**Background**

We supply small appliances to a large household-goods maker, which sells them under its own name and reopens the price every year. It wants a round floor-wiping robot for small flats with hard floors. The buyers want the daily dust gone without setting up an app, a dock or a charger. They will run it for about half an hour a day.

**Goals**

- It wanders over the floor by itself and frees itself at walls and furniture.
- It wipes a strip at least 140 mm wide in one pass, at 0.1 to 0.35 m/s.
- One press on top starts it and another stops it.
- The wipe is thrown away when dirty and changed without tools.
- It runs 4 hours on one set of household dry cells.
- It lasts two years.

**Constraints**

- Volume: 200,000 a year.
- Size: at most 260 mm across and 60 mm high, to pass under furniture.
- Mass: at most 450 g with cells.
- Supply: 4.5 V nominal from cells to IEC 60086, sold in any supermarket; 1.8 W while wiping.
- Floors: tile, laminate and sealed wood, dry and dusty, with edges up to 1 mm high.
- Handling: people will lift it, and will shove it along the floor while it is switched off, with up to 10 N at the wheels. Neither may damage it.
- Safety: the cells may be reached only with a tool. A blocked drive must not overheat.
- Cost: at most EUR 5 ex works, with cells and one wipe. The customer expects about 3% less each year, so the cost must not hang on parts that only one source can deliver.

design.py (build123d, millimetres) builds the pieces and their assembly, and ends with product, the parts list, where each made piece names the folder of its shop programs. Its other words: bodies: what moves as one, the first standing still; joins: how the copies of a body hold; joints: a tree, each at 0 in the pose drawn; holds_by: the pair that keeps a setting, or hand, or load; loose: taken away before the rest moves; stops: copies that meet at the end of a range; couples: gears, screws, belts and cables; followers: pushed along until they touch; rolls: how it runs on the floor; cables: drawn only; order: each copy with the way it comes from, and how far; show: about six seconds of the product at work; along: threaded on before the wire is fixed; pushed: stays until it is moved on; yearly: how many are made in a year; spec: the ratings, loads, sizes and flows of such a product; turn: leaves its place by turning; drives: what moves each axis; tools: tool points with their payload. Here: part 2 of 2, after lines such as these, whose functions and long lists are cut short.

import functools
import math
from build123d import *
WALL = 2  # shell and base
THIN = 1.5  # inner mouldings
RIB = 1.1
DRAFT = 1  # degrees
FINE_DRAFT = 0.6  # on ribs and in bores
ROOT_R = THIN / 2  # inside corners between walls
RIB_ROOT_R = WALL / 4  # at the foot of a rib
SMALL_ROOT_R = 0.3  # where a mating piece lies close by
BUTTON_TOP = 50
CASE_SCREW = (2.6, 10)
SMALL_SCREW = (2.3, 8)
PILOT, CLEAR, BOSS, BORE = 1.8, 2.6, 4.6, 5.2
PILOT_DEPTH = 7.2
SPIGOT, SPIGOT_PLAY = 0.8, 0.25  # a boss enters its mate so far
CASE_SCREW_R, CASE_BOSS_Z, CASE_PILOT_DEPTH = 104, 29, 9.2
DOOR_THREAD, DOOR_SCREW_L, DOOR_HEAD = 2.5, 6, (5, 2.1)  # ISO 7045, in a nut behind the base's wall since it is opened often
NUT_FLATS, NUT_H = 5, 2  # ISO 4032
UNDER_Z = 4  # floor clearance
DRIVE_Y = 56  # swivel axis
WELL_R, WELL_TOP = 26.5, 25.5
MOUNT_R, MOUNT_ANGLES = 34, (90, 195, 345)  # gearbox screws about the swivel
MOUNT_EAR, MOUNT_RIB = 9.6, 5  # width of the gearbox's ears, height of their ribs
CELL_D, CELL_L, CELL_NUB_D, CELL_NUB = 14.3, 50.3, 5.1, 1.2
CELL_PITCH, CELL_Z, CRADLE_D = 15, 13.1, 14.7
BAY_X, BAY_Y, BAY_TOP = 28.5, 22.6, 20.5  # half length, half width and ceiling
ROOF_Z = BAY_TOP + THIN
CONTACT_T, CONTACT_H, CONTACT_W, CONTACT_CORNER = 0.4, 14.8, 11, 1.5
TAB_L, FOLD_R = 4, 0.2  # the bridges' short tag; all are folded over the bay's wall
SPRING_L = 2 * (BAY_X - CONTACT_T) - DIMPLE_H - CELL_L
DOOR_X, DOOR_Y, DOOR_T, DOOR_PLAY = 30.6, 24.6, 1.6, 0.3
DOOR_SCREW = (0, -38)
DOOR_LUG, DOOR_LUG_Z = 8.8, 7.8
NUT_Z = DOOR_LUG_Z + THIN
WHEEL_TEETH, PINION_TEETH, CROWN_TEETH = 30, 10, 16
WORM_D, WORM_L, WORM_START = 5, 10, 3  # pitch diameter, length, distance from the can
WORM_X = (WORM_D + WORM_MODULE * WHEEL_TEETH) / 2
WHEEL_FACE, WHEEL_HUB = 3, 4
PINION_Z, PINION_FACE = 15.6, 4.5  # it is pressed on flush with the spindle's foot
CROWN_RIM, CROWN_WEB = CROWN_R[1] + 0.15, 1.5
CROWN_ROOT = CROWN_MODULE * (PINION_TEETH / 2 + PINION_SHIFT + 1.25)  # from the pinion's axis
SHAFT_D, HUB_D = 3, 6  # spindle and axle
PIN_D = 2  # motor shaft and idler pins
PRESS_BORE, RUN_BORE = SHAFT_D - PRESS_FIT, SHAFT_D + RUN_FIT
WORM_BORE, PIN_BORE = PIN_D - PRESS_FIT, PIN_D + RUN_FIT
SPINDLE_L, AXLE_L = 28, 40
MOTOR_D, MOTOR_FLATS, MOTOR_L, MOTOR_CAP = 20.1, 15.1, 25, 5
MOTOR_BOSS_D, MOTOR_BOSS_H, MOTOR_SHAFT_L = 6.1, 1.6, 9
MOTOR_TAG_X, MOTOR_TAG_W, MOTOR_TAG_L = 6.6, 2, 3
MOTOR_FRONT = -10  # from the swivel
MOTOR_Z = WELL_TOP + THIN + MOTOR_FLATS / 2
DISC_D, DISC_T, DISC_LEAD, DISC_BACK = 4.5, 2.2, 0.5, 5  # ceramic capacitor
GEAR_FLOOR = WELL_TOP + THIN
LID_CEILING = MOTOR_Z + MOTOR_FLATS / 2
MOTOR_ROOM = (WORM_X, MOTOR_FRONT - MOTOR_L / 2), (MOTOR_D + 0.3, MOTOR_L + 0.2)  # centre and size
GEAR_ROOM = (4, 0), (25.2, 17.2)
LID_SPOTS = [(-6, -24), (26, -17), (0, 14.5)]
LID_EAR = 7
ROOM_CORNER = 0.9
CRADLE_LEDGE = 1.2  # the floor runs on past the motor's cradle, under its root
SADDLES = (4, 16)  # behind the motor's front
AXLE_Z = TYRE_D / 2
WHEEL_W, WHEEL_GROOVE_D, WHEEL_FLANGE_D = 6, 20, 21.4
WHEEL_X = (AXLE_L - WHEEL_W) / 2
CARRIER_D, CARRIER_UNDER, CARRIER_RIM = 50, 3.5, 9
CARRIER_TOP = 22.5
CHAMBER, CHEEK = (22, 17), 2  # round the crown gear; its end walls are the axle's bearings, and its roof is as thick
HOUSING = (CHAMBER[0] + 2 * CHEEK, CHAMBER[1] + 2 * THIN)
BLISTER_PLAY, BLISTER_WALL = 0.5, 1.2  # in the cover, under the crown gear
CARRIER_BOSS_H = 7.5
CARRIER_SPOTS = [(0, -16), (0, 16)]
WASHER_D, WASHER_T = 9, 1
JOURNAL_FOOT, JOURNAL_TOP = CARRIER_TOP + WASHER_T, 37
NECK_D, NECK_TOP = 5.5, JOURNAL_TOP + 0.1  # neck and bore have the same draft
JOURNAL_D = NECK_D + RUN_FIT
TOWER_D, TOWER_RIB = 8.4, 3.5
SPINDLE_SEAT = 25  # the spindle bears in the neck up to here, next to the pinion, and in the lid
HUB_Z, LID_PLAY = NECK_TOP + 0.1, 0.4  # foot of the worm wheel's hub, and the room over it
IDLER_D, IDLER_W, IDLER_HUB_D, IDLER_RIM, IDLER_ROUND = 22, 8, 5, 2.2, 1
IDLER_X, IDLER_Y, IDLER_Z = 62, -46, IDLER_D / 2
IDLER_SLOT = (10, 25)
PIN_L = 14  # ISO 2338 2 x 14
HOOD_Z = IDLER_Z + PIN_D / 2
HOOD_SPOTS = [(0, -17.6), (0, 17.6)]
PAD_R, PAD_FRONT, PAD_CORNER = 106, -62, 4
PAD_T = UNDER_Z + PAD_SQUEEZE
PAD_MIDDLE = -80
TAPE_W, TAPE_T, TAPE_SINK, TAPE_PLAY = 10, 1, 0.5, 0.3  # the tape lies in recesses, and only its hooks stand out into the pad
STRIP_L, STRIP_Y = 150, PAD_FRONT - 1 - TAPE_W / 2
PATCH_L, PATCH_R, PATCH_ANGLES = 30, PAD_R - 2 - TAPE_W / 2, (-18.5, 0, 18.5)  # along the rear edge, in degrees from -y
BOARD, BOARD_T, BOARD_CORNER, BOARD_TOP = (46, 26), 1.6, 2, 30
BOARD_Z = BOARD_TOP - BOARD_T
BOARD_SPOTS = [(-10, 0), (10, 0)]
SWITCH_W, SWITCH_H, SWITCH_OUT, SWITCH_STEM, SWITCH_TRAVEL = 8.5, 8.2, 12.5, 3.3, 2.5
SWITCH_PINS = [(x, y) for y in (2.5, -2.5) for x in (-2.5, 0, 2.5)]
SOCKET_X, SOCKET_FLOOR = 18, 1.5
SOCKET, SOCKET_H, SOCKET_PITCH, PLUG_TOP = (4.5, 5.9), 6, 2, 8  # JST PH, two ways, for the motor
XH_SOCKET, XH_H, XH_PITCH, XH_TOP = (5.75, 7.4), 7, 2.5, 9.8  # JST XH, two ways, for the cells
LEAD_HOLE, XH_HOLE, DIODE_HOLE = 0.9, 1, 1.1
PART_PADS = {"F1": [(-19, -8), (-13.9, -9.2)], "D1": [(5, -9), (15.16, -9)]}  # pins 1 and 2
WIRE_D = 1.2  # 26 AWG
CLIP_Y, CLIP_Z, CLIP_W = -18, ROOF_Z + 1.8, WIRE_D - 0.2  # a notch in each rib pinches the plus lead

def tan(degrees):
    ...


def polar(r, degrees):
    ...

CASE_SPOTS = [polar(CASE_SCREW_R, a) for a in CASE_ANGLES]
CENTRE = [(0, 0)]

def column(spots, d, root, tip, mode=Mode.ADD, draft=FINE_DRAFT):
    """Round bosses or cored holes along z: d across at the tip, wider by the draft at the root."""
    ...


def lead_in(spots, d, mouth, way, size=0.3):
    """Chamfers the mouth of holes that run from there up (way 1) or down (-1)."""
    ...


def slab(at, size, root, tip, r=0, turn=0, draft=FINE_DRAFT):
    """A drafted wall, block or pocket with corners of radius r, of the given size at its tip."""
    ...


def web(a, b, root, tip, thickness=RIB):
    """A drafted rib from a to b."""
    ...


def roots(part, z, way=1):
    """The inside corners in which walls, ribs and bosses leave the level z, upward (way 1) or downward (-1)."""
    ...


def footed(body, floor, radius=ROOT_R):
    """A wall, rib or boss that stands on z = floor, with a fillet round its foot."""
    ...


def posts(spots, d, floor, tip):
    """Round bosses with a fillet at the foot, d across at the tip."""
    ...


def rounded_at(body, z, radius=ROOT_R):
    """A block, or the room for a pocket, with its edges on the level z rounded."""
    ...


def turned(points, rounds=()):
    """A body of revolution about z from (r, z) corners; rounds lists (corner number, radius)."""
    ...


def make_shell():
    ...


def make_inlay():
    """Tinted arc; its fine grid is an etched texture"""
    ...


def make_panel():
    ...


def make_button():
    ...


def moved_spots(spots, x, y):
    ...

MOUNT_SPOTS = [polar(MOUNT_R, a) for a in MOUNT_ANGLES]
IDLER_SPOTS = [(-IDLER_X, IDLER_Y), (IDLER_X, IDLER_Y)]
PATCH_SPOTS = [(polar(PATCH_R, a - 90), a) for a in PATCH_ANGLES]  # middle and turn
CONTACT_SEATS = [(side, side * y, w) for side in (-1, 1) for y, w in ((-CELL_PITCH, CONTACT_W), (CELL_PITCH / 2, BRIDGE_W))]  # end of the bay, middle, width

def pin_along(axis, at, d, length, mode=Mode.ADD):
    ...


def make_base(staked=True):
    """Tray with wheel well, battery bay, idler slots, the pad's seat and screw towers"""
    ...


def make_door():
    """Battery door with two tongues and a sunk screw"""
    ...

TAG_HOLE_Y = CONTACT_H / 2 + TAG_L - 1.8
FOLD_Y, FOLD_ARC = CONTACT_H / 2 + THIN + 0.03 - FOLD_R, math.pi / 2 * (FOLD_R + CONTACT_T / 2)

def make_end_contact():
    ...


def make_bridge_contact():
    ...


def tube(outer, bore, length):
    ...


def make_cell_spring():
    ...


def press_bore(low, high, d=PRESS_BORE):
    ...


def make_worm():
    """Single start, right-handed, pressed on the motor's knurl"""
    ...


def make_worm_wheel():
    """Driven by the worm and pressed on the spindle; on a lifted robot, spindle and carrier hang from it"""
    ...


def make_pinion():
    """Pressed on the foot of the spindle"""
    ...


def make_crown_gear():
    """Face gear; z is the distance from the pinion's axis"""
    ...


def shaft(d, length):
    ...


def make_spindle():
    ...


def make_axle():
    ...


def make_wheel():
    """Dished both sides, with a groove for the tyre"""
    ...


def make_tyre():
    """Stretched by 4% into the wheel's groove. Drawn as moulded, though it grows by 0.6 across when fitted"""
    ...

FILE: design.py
def make_carrier():
    """Gear chamber with the neck that swivels in the gearbox"""
    ceiling, boss_top = CARRIER_TOP - CHEEK, AXLE_Z + CARRIER_BOSS_H
    lean = 2 * (CARRIER_TOP - AXLE_Z) * tan(FINE_DRAFT)
    with BuildPart() as carrier:
        add(slab((0, 0), [v - lean for v in HOUSING], AXLE_Z, CARRIER_TOP, 3))
        fillet(carrier.edges().group_by(Axis.Z)[-1], CHEEK / 2 + THIN)
        column(CARRIER_SPOTS, BOSS, AXLE_Z, boss_top)
        column(CARRIER_SPOTS, BOSS - SPIGOT_PLAY, AXLE_Z, AXLE_Z - SPIGOT, draft=7)
        add(web(*CARRIER_SPOTS, AXLE_Z, boss_top - 0.5, 2))
        fillet(carrier.edges().filter_by(lambda e: abs((e % 0).Z) > 0.9 and 0.9 < abs(e.center().X) < 1.2), ROOT_R)  # where the web meets wall and bosses
        add(rounded_at(slab((0, 0), [v - lean for v in CHAMBER], AXLE_Z, ceiling, THIN), ceiling, CHEEK / 2), mode=Mode.SUBTRACT)
        column(CENTRE, NECK_D, CARRIER_TOP, NECK_TOP)
        chamfer(carrier.edges().group_by(Axis.Z)[-1], 0.3)
        fillet(roots(carrier.part, CARRIER_TOP), SMALL_ROOT_R)
        column(CENTRE, RUN_BORE, ceiling, SPINDLE_SEAT, Mode.SUBTRACT, 0)
        column(CENTRE, RUN_BORE + 0.1, NECK_TOP, SPINDLE_SEAT, Mode.SUBTRACT)
        lead_in(CENTRE, RUN_BORE, ceiling, 1)
        pin_along("x", (0, 0, AXLE_Z), RUN_BORE, CARRIER_D, Mode.SUBTRACT)
        column(CARRIER_SPOTS, PILOT - 0.05, AXLE_Z - SPIGOT, boss_top - 1, Mode.SUBTRACT)
        lead_in(CARRIER_SPOTS, PILOT + 0.05, AXLE_Z - SPIGOT, 1)
    return carrier.part


COVER_SCREW_Z = AXLE_Z - SPIGOT - THIN
WHEEL_WINDOW = (WHEEL_W + 1.4, 21.6)


def blister(grow):
    """The trough that the crown gear dips into, larger by grow all round."""
    room = BLISTER_PLAY + grow
    with BuildPart() as trough:
        pin_along("x", (CROWN_ROOT, 0, AXLE_Z), 2 * (CROWN_RIM + room), 2 * (CROWN_WEB + room))
        split(bisect_by=Plane.XY.offset(CARRIER_UNDER + THIN), keep=Keep.BOTTOM)
    return trough.part


def make_carrier_cover():
    """Round dish that closes the well, with the lower halves of the axle's bearings"""
    r, floor = CARRIER_D / 2, CARRIER_UNDER + THIN
    with BuildPart() as cover:
        add(turned([(0, CARRIER_UNDER), (r - 0.1, CARRIER_UNDER), (r, CARRIER_RIM), (r - THIN, CARRIER_RIM), (r - THIN - 0.1, floor), (0, floor)], [(1, ROOT_R + THIN), (4, ROOT_R)]))
        add(footed(slab((0, 0), HOUSING, floor, AXLE_Z, 3), floor))
        add(posts(CARRIER_SPOTS, BORE + 2.6, floor, AXLE_Z))
        add(blister(BLISTER_WALL))
        add(rounded_at(slab((0, 0), CHAMBER, AXLE_Z, floor, THIN), floor), mode=Mode.SUBTRACT)
        add(blister(0), mode=Mode.SUBTRACT)
        pin_along("x", (0, 0, AXLE_Z), RUN_BORE, 2 * WHEEL_X, Mode.SUBTRACT)
        add([slab((x, 0), WHEEL_WINDOW, floor + 1, CARRIER_UNDER, 1, draft=0) for x in (-WHEEL_X, WHEEL_X)], mode=Mode.SUBTRACT)
        column(CARRIER_SPOTS, BORE, CARRIER_UNDER, COVER_SCREW_Z, Mode.SUBTRACT)
        column(CARRIER_SPOTS, BOSS, AXLE_Z, AXLE_Z - SPIGOT, Mode.SUBTRACT, 7)
        column(CARRIER_SPOTS, CLEAR, AXLE_Z, CARRIER_UNDER, Mode.SUBTRACT, 0)
    return cover.part


def make_thrust_washer():
    return tube(WASHER_D, NECK_D + 1, WASHER_T)  # its bore clears the fillet at the neck's root


def gearbox_walls(root):
    """Motor cradle and gear room from root to the joint on the motor's axis."""
    with BuildPart() as walls:
        for at, size in (MOTOR_ROOM, GEAR_ROOM):
            lean = 2 * abs(MOTOR_Z - root) * tan(FINE_DRAFT) * (root > MOTOR_Z)
            add(slab(at, [v + 2 * THIN - lean for v in size], min(root, MOTOR_Z), max(root, MOTOR_Z), ROOM_CORNER + THIN))
        fillet(walls.edges().filter_by(lambda e: abs((e % 0).Z) > 0.9 and e.is_interior), ROOT_R)
    return walls.part


def gearbox_rooms(floor):
    """The rooms for motor and gears from the joint to their floor, with the seats of the motor's bosses and tags."""
    back = MOTOR_FRONT - MOTOR_L
    with BuildPart() as rooms:
        for at, size in (MOTOR_ROOM, GEAR_ROOM):
            add(rounded_at(slab(at, size, MOTOR_Z, floor, ROOM_CORNER), floor))
        with BuildPart(mode=Mode.SUBTRACT):  # saddles under the can
            add([slab((WORM_X, MOTOR_FRONT - y), (MOTOR_D + 2, RIB), floor, (MOTOR_Z + floor) / 2) for y in SADDLES])
            pin_along("y", (WORM_X, MOTOR_FRONT, MOTOR_Z), MOTOR_D + 0.2, 2 * MOTOR_L, Mode.SUBTRACT)
        pin_along("y", (WORM_X, MOTOR_FRONT - MOTOR_L / 2, MOTOR_Z), MOTOR_BOSS_D + 0.1, MOTOR_L + 5)
        with Locations(*[(WORM_X + s * MOTOR_TAG_X, back - 1, MOTOR_Z) for s in (-1, 1)]):
            Box(2, 4, MOTOR_TAG_W + 1)
    return rooms.part


def lid_roots():
    """For each lid screw, a point inside the nearest wall."""
    return [(x, 0) if abs(x) < 1 else (WORM_X, y) for x, y in LID_SPOTS]


def make_gearbox():
    """Covers the well, carries the swivel's journal and holds the lower half of the motor"""
    with BuildPart() as gearbox:
        with BuildSketch(Plane.XY.offset(WELL_TOP)):
            Circle(WELL_R + THIN)
            for a in MOUNT_ANGLES:
                with Locations(polar(MOUNT_R - 4, a)):
                    SlotCenterToCenter(8, MOUNT_EAR, rotation=a)
            with Locations(*LID_SPOTS):
                Circle(LID_EAR / 2)
            with Locations(MOTOR_ROOM[0]):
                RectangleRounded(*[v + 2 * (THIN + CRADLE_LEDGE) for v in MOTOR_ROOM[1]], ROOM_CORNER + THIN + CRADLE_LEDGE)
        extrude(amount=THIN)
        add(turned([(WELL_R - 0.2, WELL_TOP), (WELL_R - 0.2, WELL_TOP - 0.9), (WELL_R - 0.5, WELL_TOP - 1.2), (WELL_R - 1.4, WELL_TOP - 1.2), (WELL_R - 1.5, WELL_TOP)]))  # pilot in the well
        add(footed(gearbox_walls(GEAR_FLOOR), GEAR_FLOOR))
        add(posts(LID_SPOTS, BOSS, GEAR_FLOOR, MOTOR_Z + SPIGOT))
        add([web(a, b, GEAR_FLOOR, MOTOR_Z - 0.5, 2) for a, b in zip(LID_SPOTS, lid_roots())])
        add(posts(MOUNT_SPOTS, BORE + 2.4, GEAR_FLOOR, GEAR_FLOOR + MOUNT_RIB))  # cups and ribs take the robot's weight to the screws
        add([footed(web((0, 0), spot, GEAR_FLOOR, GEAR_FLOOR + MOUNT_RIB, THIN - 0.1), GEAR_FLOOR) for spot in MOUNT_SPOTS])
        column(MOUNT_SPOTS, BORE, GEAR_FLOOR + MOUNT_RIB, GEAR_FLOOR, Mode.SUBTRACT)
        add(gearbox_rooms(GEAR_FLOOR), mode=Mode.SUBTRACT)
        add(posts(CENTRE, TOWER_D, GEAR_FLOOR, JOURNAL_TOP))  # tower round the carrier's neck, ribbed to the walls
        (x, y), (wide, long) = GEAR_ROOM
        add([footed(web(a, b, GEAR_FLOOR, GEAR_FLOOR + TOWER_RIB), GEAR_FLOOR, RIB_ROOT_R) for a, b in (((x - wide / 2 - 0.5, 0), (x + wide / 2 + 0.5, 0)), ((0, y - long / 2 - 0.5), (0, y + long / 2 + 0.5)))])
        column(CENTRE, WASHER_D, WELL_TOP, JOURNAL_FOOT)
        fillet(roots(gearbox.part, WELL_TOP, -1).filter_by(lambda e: e.radius < WELL_R - 1), ROOT_R)
        fillet(roots(gearbox.part, WELL_TOP, -1).sort_by(SortBy.RADIUS)[-1], SMALL_ROOT_R)  # it lies in the well's lead-in
        column(CENTRE, JOURNAL_D, JOURNAL_FOOT, JOURNAL_TOP, Mode.SUBTRACT)
        lead_in(CENTRE, JOURNAL_D + 0.3, JOURNAL_FOOT, 1, 0.2)
        column(MOUNT_SPOTS, CLEAR, WELL_TOP, GEAR_FLOOR, Mode.SUBTRACT, 0)
        column(LID_SPOTS, PILOT - 0.05, MOTOR_Z + SPIGOT, MOTOR_Z + SPIGOT - PILOT_DEPTH, Mode.SUBTRACT)
        lead_in(LID_SPOTS, PILOT + 0.05, MOTOR_Z + SPIGOT, -1)
    return gearbox.part


EAR_T = SPIGOT + 1.4


def ear_holes(spots, seat):
    """Screw holes in ears that sit over the bosses' spigots."""
    column(spots, BOSS + SPIGOT_PLAY, seat, seat + SPIGOT, Mode.SUBTRACT, 10)
    column(spots, CLEAR, seat, seat + EAR_T, Mode.SUBTRACT, 0)


def make_gearbox_lid():
    """Clamps the motor and carries the spindle's upper bearing"""
    top, foot = LID_CEILING + THIN, HUB_Z + WHEEL_HUB + LID_PLAY
    with BuildPart() as lid:
        add(rounded_at(gearbox_walls(top), top, ROOT_R + THIN))
        with BuildSketch(Plane.XY.offset(MOTOR_Z)):
            for a, b in zip(LID_SPOTS, lid_roots()):
                SlotCenterPoint(((a[0] + b[0]) / 2, (a[1] + b[1]) / 2), a, LID_EAR + 0.4)
        extrude(amount=EAR_T)
        fillet(roots(lid.part, MOTOR_Z + EAR_T), ROOT_R)
        add(gearbox_rooms(LID_CEILING), mode=Mode.SUBTRACT)
        column(CENTRE, HUB_D, LID_CEILING, foot)
        fillet(roots(lid.part, LID_CEILING, -1).filter_by(GeomType.CIRCLE).sort_by_distance((0, 0, LID_CEILING))[0], SMALL_ROOT_R)
        column(CENTRE, RUN_BORE, foot, top, Mode.SUBTRACT, 0)
        lead_in(CENTRE, RUN_BORE, foot, 1)
        ear_holes(LID_SPOTS, MOTOR_Z)
    return lid.part


def make_idler():
    """Roller, dished both sides"""
    r, w = IDLER_D / 2, IDLER_W / 2
    half = [(0, w), (IDLER_HUB_D / 2, w), (IDLER_HUB_D / 2 + 0.1, THIN / 2), (r - IDLER_RIM - 0.1, THIN / 2), (r - IDLER_RIM, w), (r - 0.15, w)]
    with BuildPart() as idler:
        add(turned([*half, (r, 0), *[(x, -z) for x, z in half[::-1]]], [(5, IDLER_ROUND), (7, IDLER_ROUND)]))
        press_bore(-w, w, PIN_BORE)
    return idler.part


def make_idler_hood():
    """Closes an idler's slot and bears on its pin"""
    radius, high = IDLER_SLOT[1] / 2, IDLER_Z + IDLER_SLOT[1]

    def vault(grow):
        with BuildPart() as body:
            add(slab((0, 0), (IDLER_SLOT[0] + 2 * grow - 0.6, 2 * high), HOOD_Z, high, draft=DRAFT))
            pin_along("x", (0, 0, IDLER_Z), 2 * (radius + grow), PIN_L * 2, Mode.INTERSECT)
            fillet([e for e in body.edges() if e.bounding_box().max.Z > HOOD_Z + 1], 0.5 + grow)
        return body.part

    with BuildPart() as hood:
        with BuildSketch(Plane.XY.offset(HOOD_Z)):
            SlotCenterToCenter(math.dist(*HOOD_SPOTS), LID_EAR + 0.4, rotation=90)
            RectangleRounded(PIN_L + 3, PIN_BORE + 3, 1)
        extrude(amount=EAR_T)
        add(vault(THIN))
        add(vault(0), mode=Mode.SUBTRACT)
        ear_holes(HOOD_SPOTS, HOOD_Z)
    return hood.part


def pad_plan():
    with BuildSketch() as plan:
        Circle(PAD_R)
        with Locations((0, PAD_FRONT)):
            Rectangle(2 * PAD_R + 2, 2 * PAD_R, align=(Align.CENTER, Align.MIN), mode=Mode.SUBTRACT)
        fillet(plan.vertices(), PAD_CORNER)
    return plan.sketch


def make_pad():
    """Disposable wiper at its free thickness"""
    with BuildPart() as pad:
        extrude(pad_plan(), amount=PAD_T)
    return pad.part


def pin_pair(pitch, x=0):
    return [(x, -pitch / 2), (x, pitch / 2)]


SOCKET_PINS, XH_PINS = pin_pair(SOCKET_PITCH, SOCKET_X), pin_pair(XH_PITCH, -SOCKET_X)  # plus, minus


def make_board():
    """Carries switch, fuse, two diodes, the motor's transistor and both sockets"""
    with BuildPart() as board:
        with BuildSketch():
            RectangleRounded(*BOARD, BOARD_CORNER)
            with Locations(*BOARD_SPOTS):
                Circle(CLEAR / 2, mode=Mode.SUBTRACT)
            with Locations(*SWITCH_PINS, *SOCKET_PINS, *PART_PADS["F1"]):
                Circle(LEAD_HOLE / 2, mode=Mode.SUBTRACT)
            with Locations(*XH_PINS):
                Circle(XH_HOLE / 2, mode=Mode.SUBTRACT)
            with Locations(*PART_PADS["D1"]):
                Circle(DIODE_HOLE / 2, mode=Mode.SUBTRACT)
        extrude(amount=BOARD_T)
    return board.part


# Bought parts, to their catalogue sizes
UP = Align.CENTER, Align.CENTER, Align.MIN
DOWN = Align.CENTER, Align.CENTER, Align.MAX


def make_screw(d, length, machine_head=None):
    head, high = machine_head or (1.89 * d, 0.83 * d)
    tip, point = (d / 2 - 0.3, 0.3) if machine_head else (0.1 * d, 0.8 * d)
    with BuildPart() as screw:
        add(turned([(0, -length), (tip, -length), (d / 2, point - length), (d / 2, 0), (head / 2, 0), (head / 2, high), (0, high)], [(5, high / 2)]))
        add([slab((0, 0), (0.3 * d, 0.14 * d), high, high / 3, turn=a, draft=0).fuse(slab((0, 0), (d, 0.2 * d), high, high / 2, turn=a, draft=0)) for a in (0, 90)], mode=Mode.SUBTRACT)  # cross recess
    return screw.part


def make_nut():
    with BuildPart() as nut:
        with BuildSketch():
            RegularPolygon(NUT_FLATS / 2, 6, major_radius=False)
            Circle(DOOR_THREAD / 2, mode=Mode.SUBTRACT)
        extrude(amount=NUT_H)
    return nut.part


def make_idler_pin():
    return shaft(PIN_D, PIN_L)


def make_cell():
    r, body = CELL_D / 2, CELL_L - CELL_NUB
    return turned([(0, 0), (r, 0), (r, body), (CELL_NUB_D / 2, body), (CELL_NUB_D / 2, CELL_L), (0, CELL_L)], [(1, 0.5), (2, 0.5)])


def make_hook_tape(length):
    with BuildPart() as tape:
        with BuildSketch():
            RectangleRounded(length, TAPE_W, 2)
        extrude(amount=TAPE_T)
    return tape.part


def make_motor():
    with BuildPart() as motor:
        for less, top, length in ((0, 0, MOTOR_L - MOTOR_CAP), (1, MOTOR_CAP - MOTOR_L, MOTOR_CAP)):  # can and end cap
            with BuildSketch(Plane.XY.offset(top)):
                Circle((MOTOR_D - less) / 2)
                Rectangle(MOTOR_D + 1, MOTOR_FLATS - less, mode=Mode.INTERSECT)
            extrude(amount=-length)
        fillet(motor.faces().sort_by(Axis.Z)[-1].edges(), 0.9)
        Cylinder(MOTOR_BOSS_D / 2, MOTOR_BOSS_H, align=UP)
        Cylinder(PIN_D / 2 + 0.02, 2 * MOTOR_BOSS_H + 2, mode=Mode.SUBTRACT)
        with Locations((0, 0, -MOTOR_L)):
            Cylinder(MOTOR_BOSS_D / 2, MOTOR_TAG_L / 2, align=DOWN)
            with Locations((-MOTOR_TAG_X, 0), (MOTOR_TAG_X, 0)):
                Box(0.4, MOTOR_TAG_W, MOTOR_TAG_L, align=DOWN)
    return motor.part


def make_motor_shaft():
    with BuildPart() as rotor:
        with Locations((0, 0, -MOTOR_BOSS_H - 0.9)):
            Cylinder(PIN_D / 2, MOTOR_SHAFT_L + MOTOR_BOSS_H + 0.9, align=UP)
        chamfer(rotor.edges().group_by(Axis.Z)[-1], 0.2)
    return rotor.part


def make_capacitor():
    """Disc with its leads splayed to the motor's tags, which lie on y = 0."""
    with BuildPart() as capacitor:
        with Locations((0, -DISC_BACK)):
            Cylinder(DISC_D / 2, DISC_T)
        fillet(capacitor.edges().filter_by(GeomType.CIRCLE), 0.9)
        for s in (-1, 1):
            with BuildLine() as lead:
                FilletPolyline((s, -DISC_BACK), (s * 2.5, 0), (s * (MOTOR_TAG_X + 1), 0), radius=1)
            with BuildSketch(Plane(lead.line @ 0, z_dir=lead.line % 0)):
                Circle(DISC_LEAD / 2)
            sweep(path=lead.line)
    return capacitor.part


def make_switch():
    with BuildPart() as body:
        Box(SWITCH_W, SWITCH_W, SWITCH_H, align=UP)
        chamfer(body.faces().sort_by(Axis.Z)[-1].edges(), 0.3)
        with Locations((0, 0, SWITCH_H)):
            Box(SWITCH_STEM + 0.2, SWITCH_STEM + 0.2, 3, mode=Mode.SUBTRACT)
        with Locations((0, 0, SWITCH_H - 0.7)):  # room for the stem's foot, which the lip above holds in
            Box(SWITCH_STEM + 1.2, SWITCH_STEM + 1.2, SWITCH_TRAVEL + 1.1, align=DOWN, mode=Mode.SUBTRACT)
        with Locations(*[(x, y, -1.25) for x, y in SWITCH_PINS]):
            Box(0.6, 0.3, 4.5)
    return body.part


def make_switch_stem():
    with BuildPart() as stem:
        with Locations((0, 0, SWITCH_H - 1.75)):
            Box(SWITCH_STEM + 1, SWITCH_STEM + 1, 1, align=UP)
            Box(SWITCH_STEM, SWITCH_STEM, SWITCH_OUT - SWITCH_H + 1.75, align=UP)
        chamfer(stem.faces().sort_by(Axis.Z)[-1].edges(), 0.3)
    return stem.part


def header(size, height, pitch):
    """A shrouded two-pin header with a keyway in one wall."""
    room = size[0] - 1, size[1] - 1
    with BuildPart() as socket:
        Box(*size, height, align=UP)
        with Locations((0, 0, SOCKET_FLOOR)):
            Box(*room, height, align=UP, mode=Mode.SUBTRACT)
            with Locations((room[0] / 2, 0)):
                Box(2, 1.2, height, align=UP, mode=Mode.SUBTRACT)  # keyway
        column(pin_pair(pitch), 0.6, -3.4, height - 0.8, draft=0)
    return socket.part


def crimp_housing(size, height, pitch, top):
    """The keyed plug for that header; top is its height over the board when it is home."""
    room = size[0] - 1, size[1] - 1
    with BuildPart() as plug:
        with Locations((0, 0, SOCKET_FLOOR)):
            Box(room[0] + 0.04, room[1] + 0.04, top - SOCKET_FLOOR, align=UP)
            with Locations((room[0] / 2, 0)):
                Box(1, 1, top - SOCKET_FLOOR, align=UP)  # key
        with Locations((0, 0, top)):
            Box(*size, 0.8, align=DOWN)
        column(pin_pair(pitch), 0.6, SOCKET_FLOOR, height, Mode.SUBTRACT, 0)
    return plug.part


def make_socket():
    return header(SOCKET, SOCKET_H, SOCKET_PITCH)


def make_plug():
    return crimp_housing(SOCKET, SOCKET_H, SOCKET_PITCH, PLUG_TOP)


def make_xh_socket():
    return header(XH_SOCKET, XH_H, XH_PITCH)


def make_xh_plug():
    return crimp_housing(XH_SOCKET, XH_H, XH_PITCH, XH_TOP)


DRIVE = Location((0, DRIVE_Y, 0))
MOTOR_AT = DRIVE * Location((WORM_X, MOTOR_FRONT, MOTOR_Z), (-90, 0, 0))
AXLE_AT = DRIVE * Location((0, 0, AXLE_Z), (0, 90, 0))
WHEELS_AT = [DRIVE * Location((s * WHEEL_X, 0, AXLE_Z), (0, s * 90, 0)) for s in (-1, 1)]
CELL_ROWS = [(-CELL_PITCH, 1), (0, -1), (CELL_PITCH, 1)]  # y, and the end that the plus pole faces
PLATE_X = BAY_X - CONTACT_T
TAPE_Z = UNDER_Z + TAPE_SINK - TAPE_T
UPSIDE_DOWN = (180, 0, 0)


def contact_at(side, y):
    return Plane((side * BAY_X, y, CELL_Z), x_dir=(0, -side, 0), z_dir=(-side, 0, 0)).location


if __name__ == "__main__":
    case_screw, screw = make_screw(*CASE_SCREW), make_screw(*SMALL_SCREW)
    wheel, tyre, idler, pin, hood = make_wheel(), make_tyre(), make_idler(), make_idler_pin(), make_idler_hood()
    end_contact, bridge, spring, cell = make_end_contact(), make_bridge_contact(), make_cell_spring(), make_cell()
    patch = make_hook_tape(PATCH_L)
    assembly = Compound(children=[
        Location((0, 0, 0)) * make_base(),  # Base-1
        Location((0, 0, 0)) * make_shell(),  # Shell-1
        Location((0, 0, 0)) * make_panel(),  # Panel-1
        Location((0, 0, 0)) * make_inlay(),  # Inlay-1
        Location((0, 0, 0)) * make_button(),  # Button-1
        *[Location((x, y, CASE_BOSS_Z - WALL), UPSIDE_DOWN) * case_screw for x, y in CASE_SPOTS],  # Case screw
        DRIVE * make_gearbox(),  # Gearbox-1
        DRIVE * make_gearbox_lid(),  # Gearbox lid-1
        MOTOR_AT * make_motor(),  # Motor-1
        MOTOR_AT * make_motor_shaft(),  # Motor shaft-1
        MOTOR_AT * Location((0, 0, WORM_START), (0, 0, 180)) * make_worm(),  # Worm-1
        DRIVE * Location((WORM_X, MOTOR_FRONT - MOTOR_L - MOTOR_TAG_L + 0.6, MOTOR_Z + (MOTOR_TAG_W + DISC_LEAD) / 2)) * make_capacitor(),  # Capacitor-1
        DRIVE * Location((0, 0, MOTOR_Z)) * make_worm_wheel(),  # Worm wheel-1
        DRIVE * Location((0, 0, PINION_Z)) * make_spindle(),  # Spindle-1
        DRIVE * Location((0, 0, PINION_Z)) * make_pinion(),  # Pinion-1
        DRIVE * make_carrier(),  # Carrier-1
        DRIVE * make_carrier_cover(),  # Carrier cover-1
        DRIVE * Location((0, 0, CARRIER_TOP)) * make_thrust_washer(),  # Thrust washer-1
        AXLE_AT * Location((0, 0, -AXLE_L / 2)) * make_axle(),  # Axle-1
        AXLE_AT * make_crown_gear(),  # Crown gear-1
        *[at * wheel for at in WHEELS_AT],  # Wheel
        *[at * tyre for at in WHEELS_AT],  # Tyre
        *[Location((x, y, IDLER_Z), (0, 90, 0)) * idler for x, y in IDLER_SPOTS],  # Idler
        *[Location((x - PIN_L / 2, y, IDLER_Z), (0, 90, 0)) * pin for x, y in IDLER_SPOTS],  # Idler pin
        *[Location((x, y, 0)) * hood for x, y in IDLER_SPOTS],  # Idler hood
        *[contact_at(side, y) * end_contact for side, y, w in CONTACT_SEATS[::2]],  # End contact
        *[contact_at(side, y) * bridge for side, y, w in CONTACT_SEATS[1::2]],  # Bridge contact
        *[Location((-s * PLATE_X, y, CELL_Z), (0, s * 90, 0)) * spring for y, s in CELL_ROWS],  # Cell spring
        *[Location((-s * (PLATE_X - SPRING_L), y, CELL_Z), (0, s * 90, 0)) * cell for y, s in CELL_ROWS],  # Cell
        Location((0, 0, 0)) * make_door(),  # Battery door-1
        Location((0, 0, BOARD_Z)) * make_board(),  # Switch board-1
        Location((0, 0, BOARD_TOP)) * make_switch(),  # Switch-1
        Location((0, 0, BOARD_TOP)) * make_switch_stem(),  # Switch stem-1
        Location((SOCKET_X, 0, BOARD_TOP)) * make_socket(),  # Socket-1
        Location((SOCKET_X, 0, BOARD_TOP)) * make_plug(),  # Plug-1
        Location((-SOCKET_X, 0, BOARD_TOP)) * make_xh_socket(),  # XH socket-1
        Location((-SOCKET_X, 0, BOARD_TOP)) * make_xh_plug(),  # XH plug-1
        *[DRIVE * Location((x, y, COVER_SCREW_Z), UPSIDE_DOWN) * screw for x, y in CARRIER_SPOTS],  # Screw
        *[DRIVE * Location((x, y, MOTOR_Z + EAR_T)) * screw for x, y in LID_SPOTS],  # Screw
        *[DRIVE * Location((x, y, GEAR_FLOOR)) * screw for x, y in MOUNT_SPOTS],  # Screw
        *[Location((x, y, HOOD_Z + EAR_T)) * screw for at in IDLER_SPOTS for x, y in moved_spots(HOOD_SPOTS, *at)],  # Screw
        *[Location((x, y, BOARD_TOP)) * screw for x, y in BOARD_SPOTS],  # Screw
        Location((*DOOR_SCREW, DOOR_LUG_Z - THIN), UPSIDE_DOWN) * make_screw(DOOR_THREAD, DOOR_SCREW_L, DOOR_HEAD),  # Door screw-1
        Location((*DOOR_SCREW, NUT_Z)) * make_nut(),  # Door nut-1
        Location((0, STRIP_Y, TAPE_Z)) * make_hook_tape(STRIP_L),  # Hook strip-1
        *[Location((*at, TAPE_Z), (0, 0, turn)) * patch for at, turn in PATCH_SPOTS],  # Hook patch
        Location((0, 0, 0)) * make_pad(),  # Pad-1
    ])


def copies(name, first, last):
    return [f"{name}-{k}" for k in range(first, last + 1)]


def made(name, material, finish, **flags):
    return {name: {"folder": name.lower().replace(" ", "_"), "material": material, "finish": finish, **flags}}


def put(names, way=None, travel=30):
    return {"put": names if isinstance(names, list) else [names], **({"from": way, "travel": travel} if way else {})}


ABOVE, BELOW, LEFT, RIGHT, AHEAD, BEHIND = [0, 0, 1], [0, 0, -1], [-1, 0, 0], [1, 0, 0], [0, 1, 0], [0, -1, 0]
MOTOR = "small brushed DC motor 130, 3.7 V, 13000 rpm"  # ordered with a knurled shaft, which is drawn plain
SWITCH = "PCB latching push switch 8.5 x 8.5, self-locking, 0.5 A"
WHITE, BLACK = "white plastic", "black plastic"
TAPES = ["Hook strip-1", *copies("Hook patch", 1, 3)]
RUN = 4 * 360 * CROWN_TEETH / PINION_TEETH  # spindle angle for four turns of the wheels
TAG_X, TAG_Z = BAY_X + FOLD_R + TAG_HOLE_Y - FOLD_Y - FOLD_ARC, ROOF_Z + CONTACT_T
TAG_END = DRIVE_Y + MOTOR_FRONT - MOTOR_L - MOTOR_TAG_L
PLUG_Z, PIN_Y = BOARD_TOP + PLUG_TOP, SOCKET_PITCH / 2
XH_Z = BOARD_TOP + XH_TOP
RISER = (-15, -15.5)  # the plus lead climbs past the board here
LOOP_Z = PLUG_Z + 6.5  # the leads bow over the plugs


def lead(colour, *points):
    return {"d": WIRE_D, "finish": f"{colour} plastic", "through": [["frame", list(at), list(way)] for at, way in points]}


product = {
    "name": "Round floor-wiping robot",
    "yearly": 200000,

    "pieces": {
        **made("Base", "ABS", WHITE, set=True),
        **made("Shell", "ABS", WHITE),
        **made("Panel", "ABS", WHITE),
        **made("Inlay", "ABS", "#4aa8dc plastic"),
        **made("Button", "ABS", "chrome"),
        **made("Battery door", "ABS", WHITE),
        **made("Gearbox", "ABS", BLACK),
        **made("Gearbox lid", "acetal (POM)", BLACK),
        **made("Carrier", "acetal (POM)", BLACK),
        **made("Carrier cover", "acetal (POM)", BLACK),
        **made("Thrust washer", "acetal (POM)", WHITE),
        **made("Worm", "PA6", WHITE),
        **made("Worm wheel", "acetal (POM)", WHITE),
        **made("Pinion", "PA6", WHITE),
        **made("Crown gear", "acetal (POM)", WHITE),
        **made("Spindle", "cold-heading steel C10C", "nickel"),
        **made("Axle", "cold-heading steel C10C", "nickel"),
        **made("Wheel", "acetal (POM)", WHITE),
        **made("Tyre", "TPE", "grey rubber"),
        **made("Idler", "ABS", BLACK),
        **made("Idler hood", "ABS", WHITE),
        **made("End contact", "steel DC01", "nickel", set=True),
        **made("Bridge contact", "steel DC01", "nickel", set=True),
        **made("Cell spring", "spring steel", "nickel"),
        **made("Switch board", "FR4", "green"),
        **made("Pad", "felt", "white felt"),
        "Case screw": {"bought": "TAPPING 2.6x10"},
        "Screw": {"bought": "TAPPING 2.3x8"},
        "Door screw": {"bought": "ISO7045 M2.5x6"},
        "Door nut": {"bought": "ISO4032 M2.5"},
        "Idler pin": {"bought": "ISO2338 2x14"},
        "Cell": {"bought": "CELL AA", "grams": 23},
        "Motor": {"bought": MOTOR, "material": "steel", "finish": "zinc steel", "grams": 16.6},
        "Motor shaft": {"bought": MOTOR, "material": "steel", "finish": "steel", "grams": 0.27},
        "Capacitor": {"bought": "ceramic disc capacitor 100 nF 50 V, tinned leads", "finish": "#c8782d plastic", "grams": 0.2},
        "Switch": {"bought": SWITCH, "material": "pa66", "finish": BLACK, "grams": 0.97},
        "Switch stem": {"bought": SWITCH, "material": "pom", "finish": "blue plastic", "grams": 0.13},
        "Socket": {"bought": "JST PH header B2B-PH-K, 2 pins, 2 A", "material": "pa66", "finish": WHITE, "grams": 0.15},
        "Plug": {"bought": "JST PH plug PHR-2 with crimp contacts, 2 A", "material": "pa66", "finish": WHITE, "grams": 0.15},
        "XH socket": {"bought": "JST XH header B2B-XH-A, 2 pins, 3 A", "material": "pa66", "finish": WHITE, "grams": 0.25},
        "XH plug": {"bought": "JST XH plug XHP-2 with crimp contacts, 3 A", "material": "pa66", "finish": WHITE, "grams": 0.25},
        "Hook strip": {"bought": "self-adhesive hook tape 10 x 150", "material": "nylon fabric", "finish": "white fabric", "grams": 0.7},
        "Hook patch": {"bought": "self-adhesive hook tape 10 x 30", "material": "nylon fabric", "finish": "white fabric", "grams": 0.13},
    },
    "bodies": {
        "frame": ["Base-1"],
        "carrier": ["Carrier-1", "Carrier cover-1", "Thrust washer-1", *copies("Screw", 1, 2)],
        "axle": ["Axle-1", "Crown gear-1", *copies("Wheel", 1, 2), *copies("Tyre", 1, 2)],
        "spindle": ["Spindle-1", "Pinion-1", "Worm wheel-1"],
        "rotor": ["Motor shaft-1", "Worm-1"],
        "left idler": ["Idler-1"],
        "right idler": ["Idler-2"],
        "button": ["Button-1", "Switch stem-1"],
        "pad": ["Pad-1"],
    },
    "joins": [
        ["Panel-1", "Shell-1", "snap"],
        ["Inlay-1", "Shell-1", "glue"],
        ["Button-1", "Switch stem-1", "press"],
        ["Worm-1", "Motor shaft-1", "press"],
        ["Worm wheel-1", "Spindle-1", "press"],
        ["Pinion-1", "Spindle-1", "press"],
        ["Crown gear-1", "Axle-1", "press"],
        ["Base-1", "Door nut-1", "stake"],  # with a hot punch, whose pilot keeps the melt off the thread
        *[[f"Wheel-{k}", "Axle-1", "press"] for k in (1, 2)],
        *[[f"Tyre-{k}", f"Wheel-{k}", "press"] for k in (1, 2)],
        *[[plate, "Base-1", "stake"] for plate in copies("End contact", 1, 2) + copies("Bridge contact", 1, 2)],  # by their folded tags
        ["Cell spring-1", "Bridge contact-1", "solder"],  # the coils do the pressing, 4 N a cell; the plates lie flat on the wall
        ["Cell spring-2", "Bridge contact-2", "solder"],
        ["Cell spring-3", "End contact-1", "solder"],
        ["Capacitor-1", "Motor-1", "solder"],
        *[[part, "Switch board-1", "solder"] for part in ("Switch-1", "Socket-1", "XH socket-1")],
        *[[plug, socket, "press"] for plug, socket in (("Plug-1", "Socket-1"), ("XH plug-1", "XH socket-1"))],  # plugged in, and pulled out by hand
        *[[tape, "Base-1", "glue"] for tape in TAPES],
    ],
    "joints": [
        {"name": "swivel", "type": "hinge", "on": "frame", "moves": "carrier", "at": [0, DRIVE_Y, MOTOR_Z], "axis": [0, 0, 1]},
        {"name": "axle", "type": "hinge", "on": "carrier", "moves": "axle", "at": [0, DRIVE_Y, AXLE_Z], "axis": [-1, 0, 0]},
        {"name": "spindle", "type": "hinge", "on": "frame", "moves": "spindle", "at": [0, DRIVE_Y, JOURNAL_TOP], "axis": [0, 0, 1]},
        {"name": "motor", "type": "hinge", "on": "frame", "moves": "rotor", "at": [WORM_X, DRIVE_Y + MOTOR_FRONT, MOTOR_Z], "axis": [0, 1, 0]},
        {"name": "left idler", "type": "hinge", "on": "frame", "moves": "left idler", "at": [-IDLER_X, IDLER_Y, IDLER_Z], "axis": [-1, 0, 0]},
        {"name": "right idler", "type": "hinge", "on": "frame", "moves": "right idler", "at": [IDLER_X, IDLER_Y, IDLER_Z], "axis": [-1, 0, 0]},
        {"name": "button", "type": "slide", "on": "frame", "moves": "button", "at": [0, 0, BUTTON_TOP], "axis": [0, 0, -1], "range": [0, SWITCH_TRAVEL], "holds_by": ["Switch stem-1", "Switch-1"]},
        {"name": "pad", "type": "slide", "on": "frame", "moves": "pad", "at": [0, PAD_MIDDLE, PAD_T], "axis": BELOW, "range": [0, 10], "loose": True},  # it clings to the hook tape and is peeled off
    ],
    "stops": [
        {"joint": "button", "at": 0, "between": ["Switch stem-1", "Switch-1"]},
        {"joint": "button", "at": SWITCH_TRAVEL, "between": ["Switch stem-1", "Switch-1"]},
    ],
    "couples": [{"follows": "motor", "drive": "spindle", "ratio": -WHEEL_TEETH, "between": ["Worm-1", "Worm wheel-1"]}],
    # The pinion's teeth drive the crown gear, 1.6 : 1. Axle and carrier share its turns like a differential: spindle = 1.6 x axle + swivel.
    "followers": [{"joint": "axle", "between": ["Crown gear-1", "Pinion-1"], "pushed": True}],
    "drives": [{"joint": "spindle", "by": ["Motor-1", "Motor shaft-1"], "rated": 0.01, "peak": 0.034, "speed": 2160}],
    "rolls": {"along": AHEAD, "wheels": [["axle", "Tyre-1", "Tyre-2"], ["left idler", "Idler-1"], ["right idler", "Idler-2"]], "driven_by": "axle"},  # it runs wherever the carrier points
    "tools": [{"on": "Pad-1", "at": [0, PAD_MIDDLE, 0], "payload_kg": 0}],
    # One rail: 4.5 V from three AA cells, 0.4 A at work and 1.3 A at start or stall.
    # Cells -> red lead -> XH plug -> resettable fuse (holds 0.5 A, trips at 0.9) -> series diode (blocks reversed cells, and leaves the
    # motor 3.7 V) -> PH plug -> red lead -> motor -> black lead -> PH plug -> transistor -> XH plug -> black lead -> cells.
    # The switch, which is the only stop, carries just the 0.5 mA at the transistor's gate.
    # The motor is fixed to the base, so no lead crosses a joint. There is no brake, encoder, sensor or fan.
    "cables": [
        lead("red", ((TAG_X, -CELL_PITCH, TAG_Z), ABOVE), ((TAG_X - 6, CLIP_Y + 1, TAG_Z + 6), LEFT), *[((x, CLIP_Y, CLIP_Z), LEFT) for x, y in BOARD_SPOTS[::-1]], ((*RISER, BOARD_TOP + 1), ABOVE),
             ((RISER[0] - 1.5, -7, LOOP_Z - 0.5), AHEAD), ((*XH_PINS[0], XH_Z), BELOW)),
        lead("black", ((-TAG_X, CELL_PITCH, TAG_Z), ABOVE), ((-SOCKET_X, -CLIP_Y, PLUG_Z - 2), (0.3, 0, 1)), ((-SOCKET_X, 8, LOOP_Z), BEHIND), ((*XH_PINS[1], XH_Z), BELOW)),
        lead("red", ((SOCKET_X, -PIN_Y, PLUG_Z), ABOVE), ((SOCKET_X - 2, 6, LOOP_Z + 0.5), (-0.6, 1, 0)), ((WORM_X - MOTOR_TAG_X, TAG_END, MOTOR_Z), (-0.4, 0.5, -1))),
        lead("black", ((SOCKET_X, PIN_Y, PLUG_Z), ABOVE), ((SOCKET_X, 7, LOOP_Z - 1.5), AHEAD), ((WORM_X + MOTOR_TAG_X, TAG_END, MOTOR_Z), (0, 1, -0.6))),
    ],
    "order": [
        {"group": "axle", "steps": [put("Axle-1"), put("Crown gear-1", RIGHT), put("Wheel-1", LEFT), put("Wheel-2", RIGHT), put("Tyre-1", LEFT), put("Tyre-2", RIGHT)]},
        {"group": "spindle", "steps": [put("Spindle-1"), put("Pinion-1", BELOW)]},
        {"group": "motor", "steps": [put(["Motor-1", "Motor shaft-1"]), put("Worm-1", AHEAD), put("Capacitor-1", ABOVE)]},
        {"group": "drive", "steps": [
            put("Carrier-1"), put("@spindle", BELOW, 40), put("Thrust washer-1", ABOVE), put("Gearbox-1", ABOVE),
            put("Worm wheel-1", ABOVE),  # pressed to a depth stop, with an anvil under the spindle's foot in the open chamber
            put("@axle", BELOW), put("Carrier cover-1", BELOW), put(copies("Screw", 1, 2), BELOW),
            put("@motor", ABOVE), put("Gearbox lid-1", ABOVE), put(copies("Screw", 3, 5), ABOVE)]},
        {"group": "left idler", "steps": [put("Idler-1"), put("Idler pin-1", LEFT)]},
        {"group": "right idler", "steps": [put("Idler-2"), put("Idler pin-2", RIGHT)]},
        {"group": "minus contact", "steps": [put("End contact-1"), put("Cell spring-3", RIGHT)]},
        {"group": "left bridge", "steps": [put("Bridge contact-1"), put("Cell spring-1", RIGHT)]},
        {"group": "right bridge", "steps": [put("Bridge contact-2"), put("Cell spring-2", LEFT)]},
        {"group": "board", "steps": [put("Switch board-1"), put(["Switch-1", "Switch stem-1"], ABOVE), put(["Socket-1", "XH socket-1"], ABOVE)]},
        {"group": "top", "steps": [put("Shell-1"), put("Inlay-1", ABOVE), put("Panel-1", ABOVE)]},
        put("Base-1"), put("Door nut-1", ABOVE),
        put("@left idler", ABOVE), put("@right idler", ABOVE), put(copies("Idler hood", 1, 2), ABOVE), put(copies("Screw", 9, 12), ABOVE),
        put("@minus contact", BELOW), put("@left bridge", BELOW), put("@right bridge", BELOW), put("End contact-2", BELOW),
        put("@board", ABOVE), put(copies("Screw", 13, 14), ABOVE),
        put("@drive", ABOVE, 50), put(copies("Screw", 6, 8), ABOVE), put(["Plug-1", "XH plug-1"], ABOVE), put("Button-1", ABOVE),
        put("@top", ABOVE, 50), put(copies("Case screw", 1, 6), BELOW, 40),
        put(copies("Cell", 1, 3), BELOW),
        {"put": ["Battery door-1"], "turn": {"at": [0, DOOR_Y, UNDER_Z + DOOR_T], "axis": RIGHT, "angle": 8}, "path": [[0, -4, -4 * tan(8)], [0, 0, -25]]},
        put("Door screw-1", BELOW), put(TAPES, BELOW), put("Pad-1", BELOW),
    ],
    "show": [
        {"move": {"button": SWITCH_TRAVEL}, "seconds": 0.4},
        {"move": {"button": 1.5}, "seconds": 0.2},
        {"move": {"spindle": RUN}, "seconds": 1.6, "steady": True},
        {"move": {"spindle": RUN + 360, "swivel": 360}, "seconds": 1.4, "steady": True},
        {"move": {"spindle": 2 * RUN + 360}, "seconds": 1.6, "steady": True},
        {"move": {"button": SWITCH_TRAVEL}, "seconds": 0.3},
        {"move": {"button": 0}, "seconds": 0.3},
    ],
    "spec": {"size": [230, 230, 50], "grams": 400, "volts": 4.5, "watts": 1.8, "run_hours": 4},
}
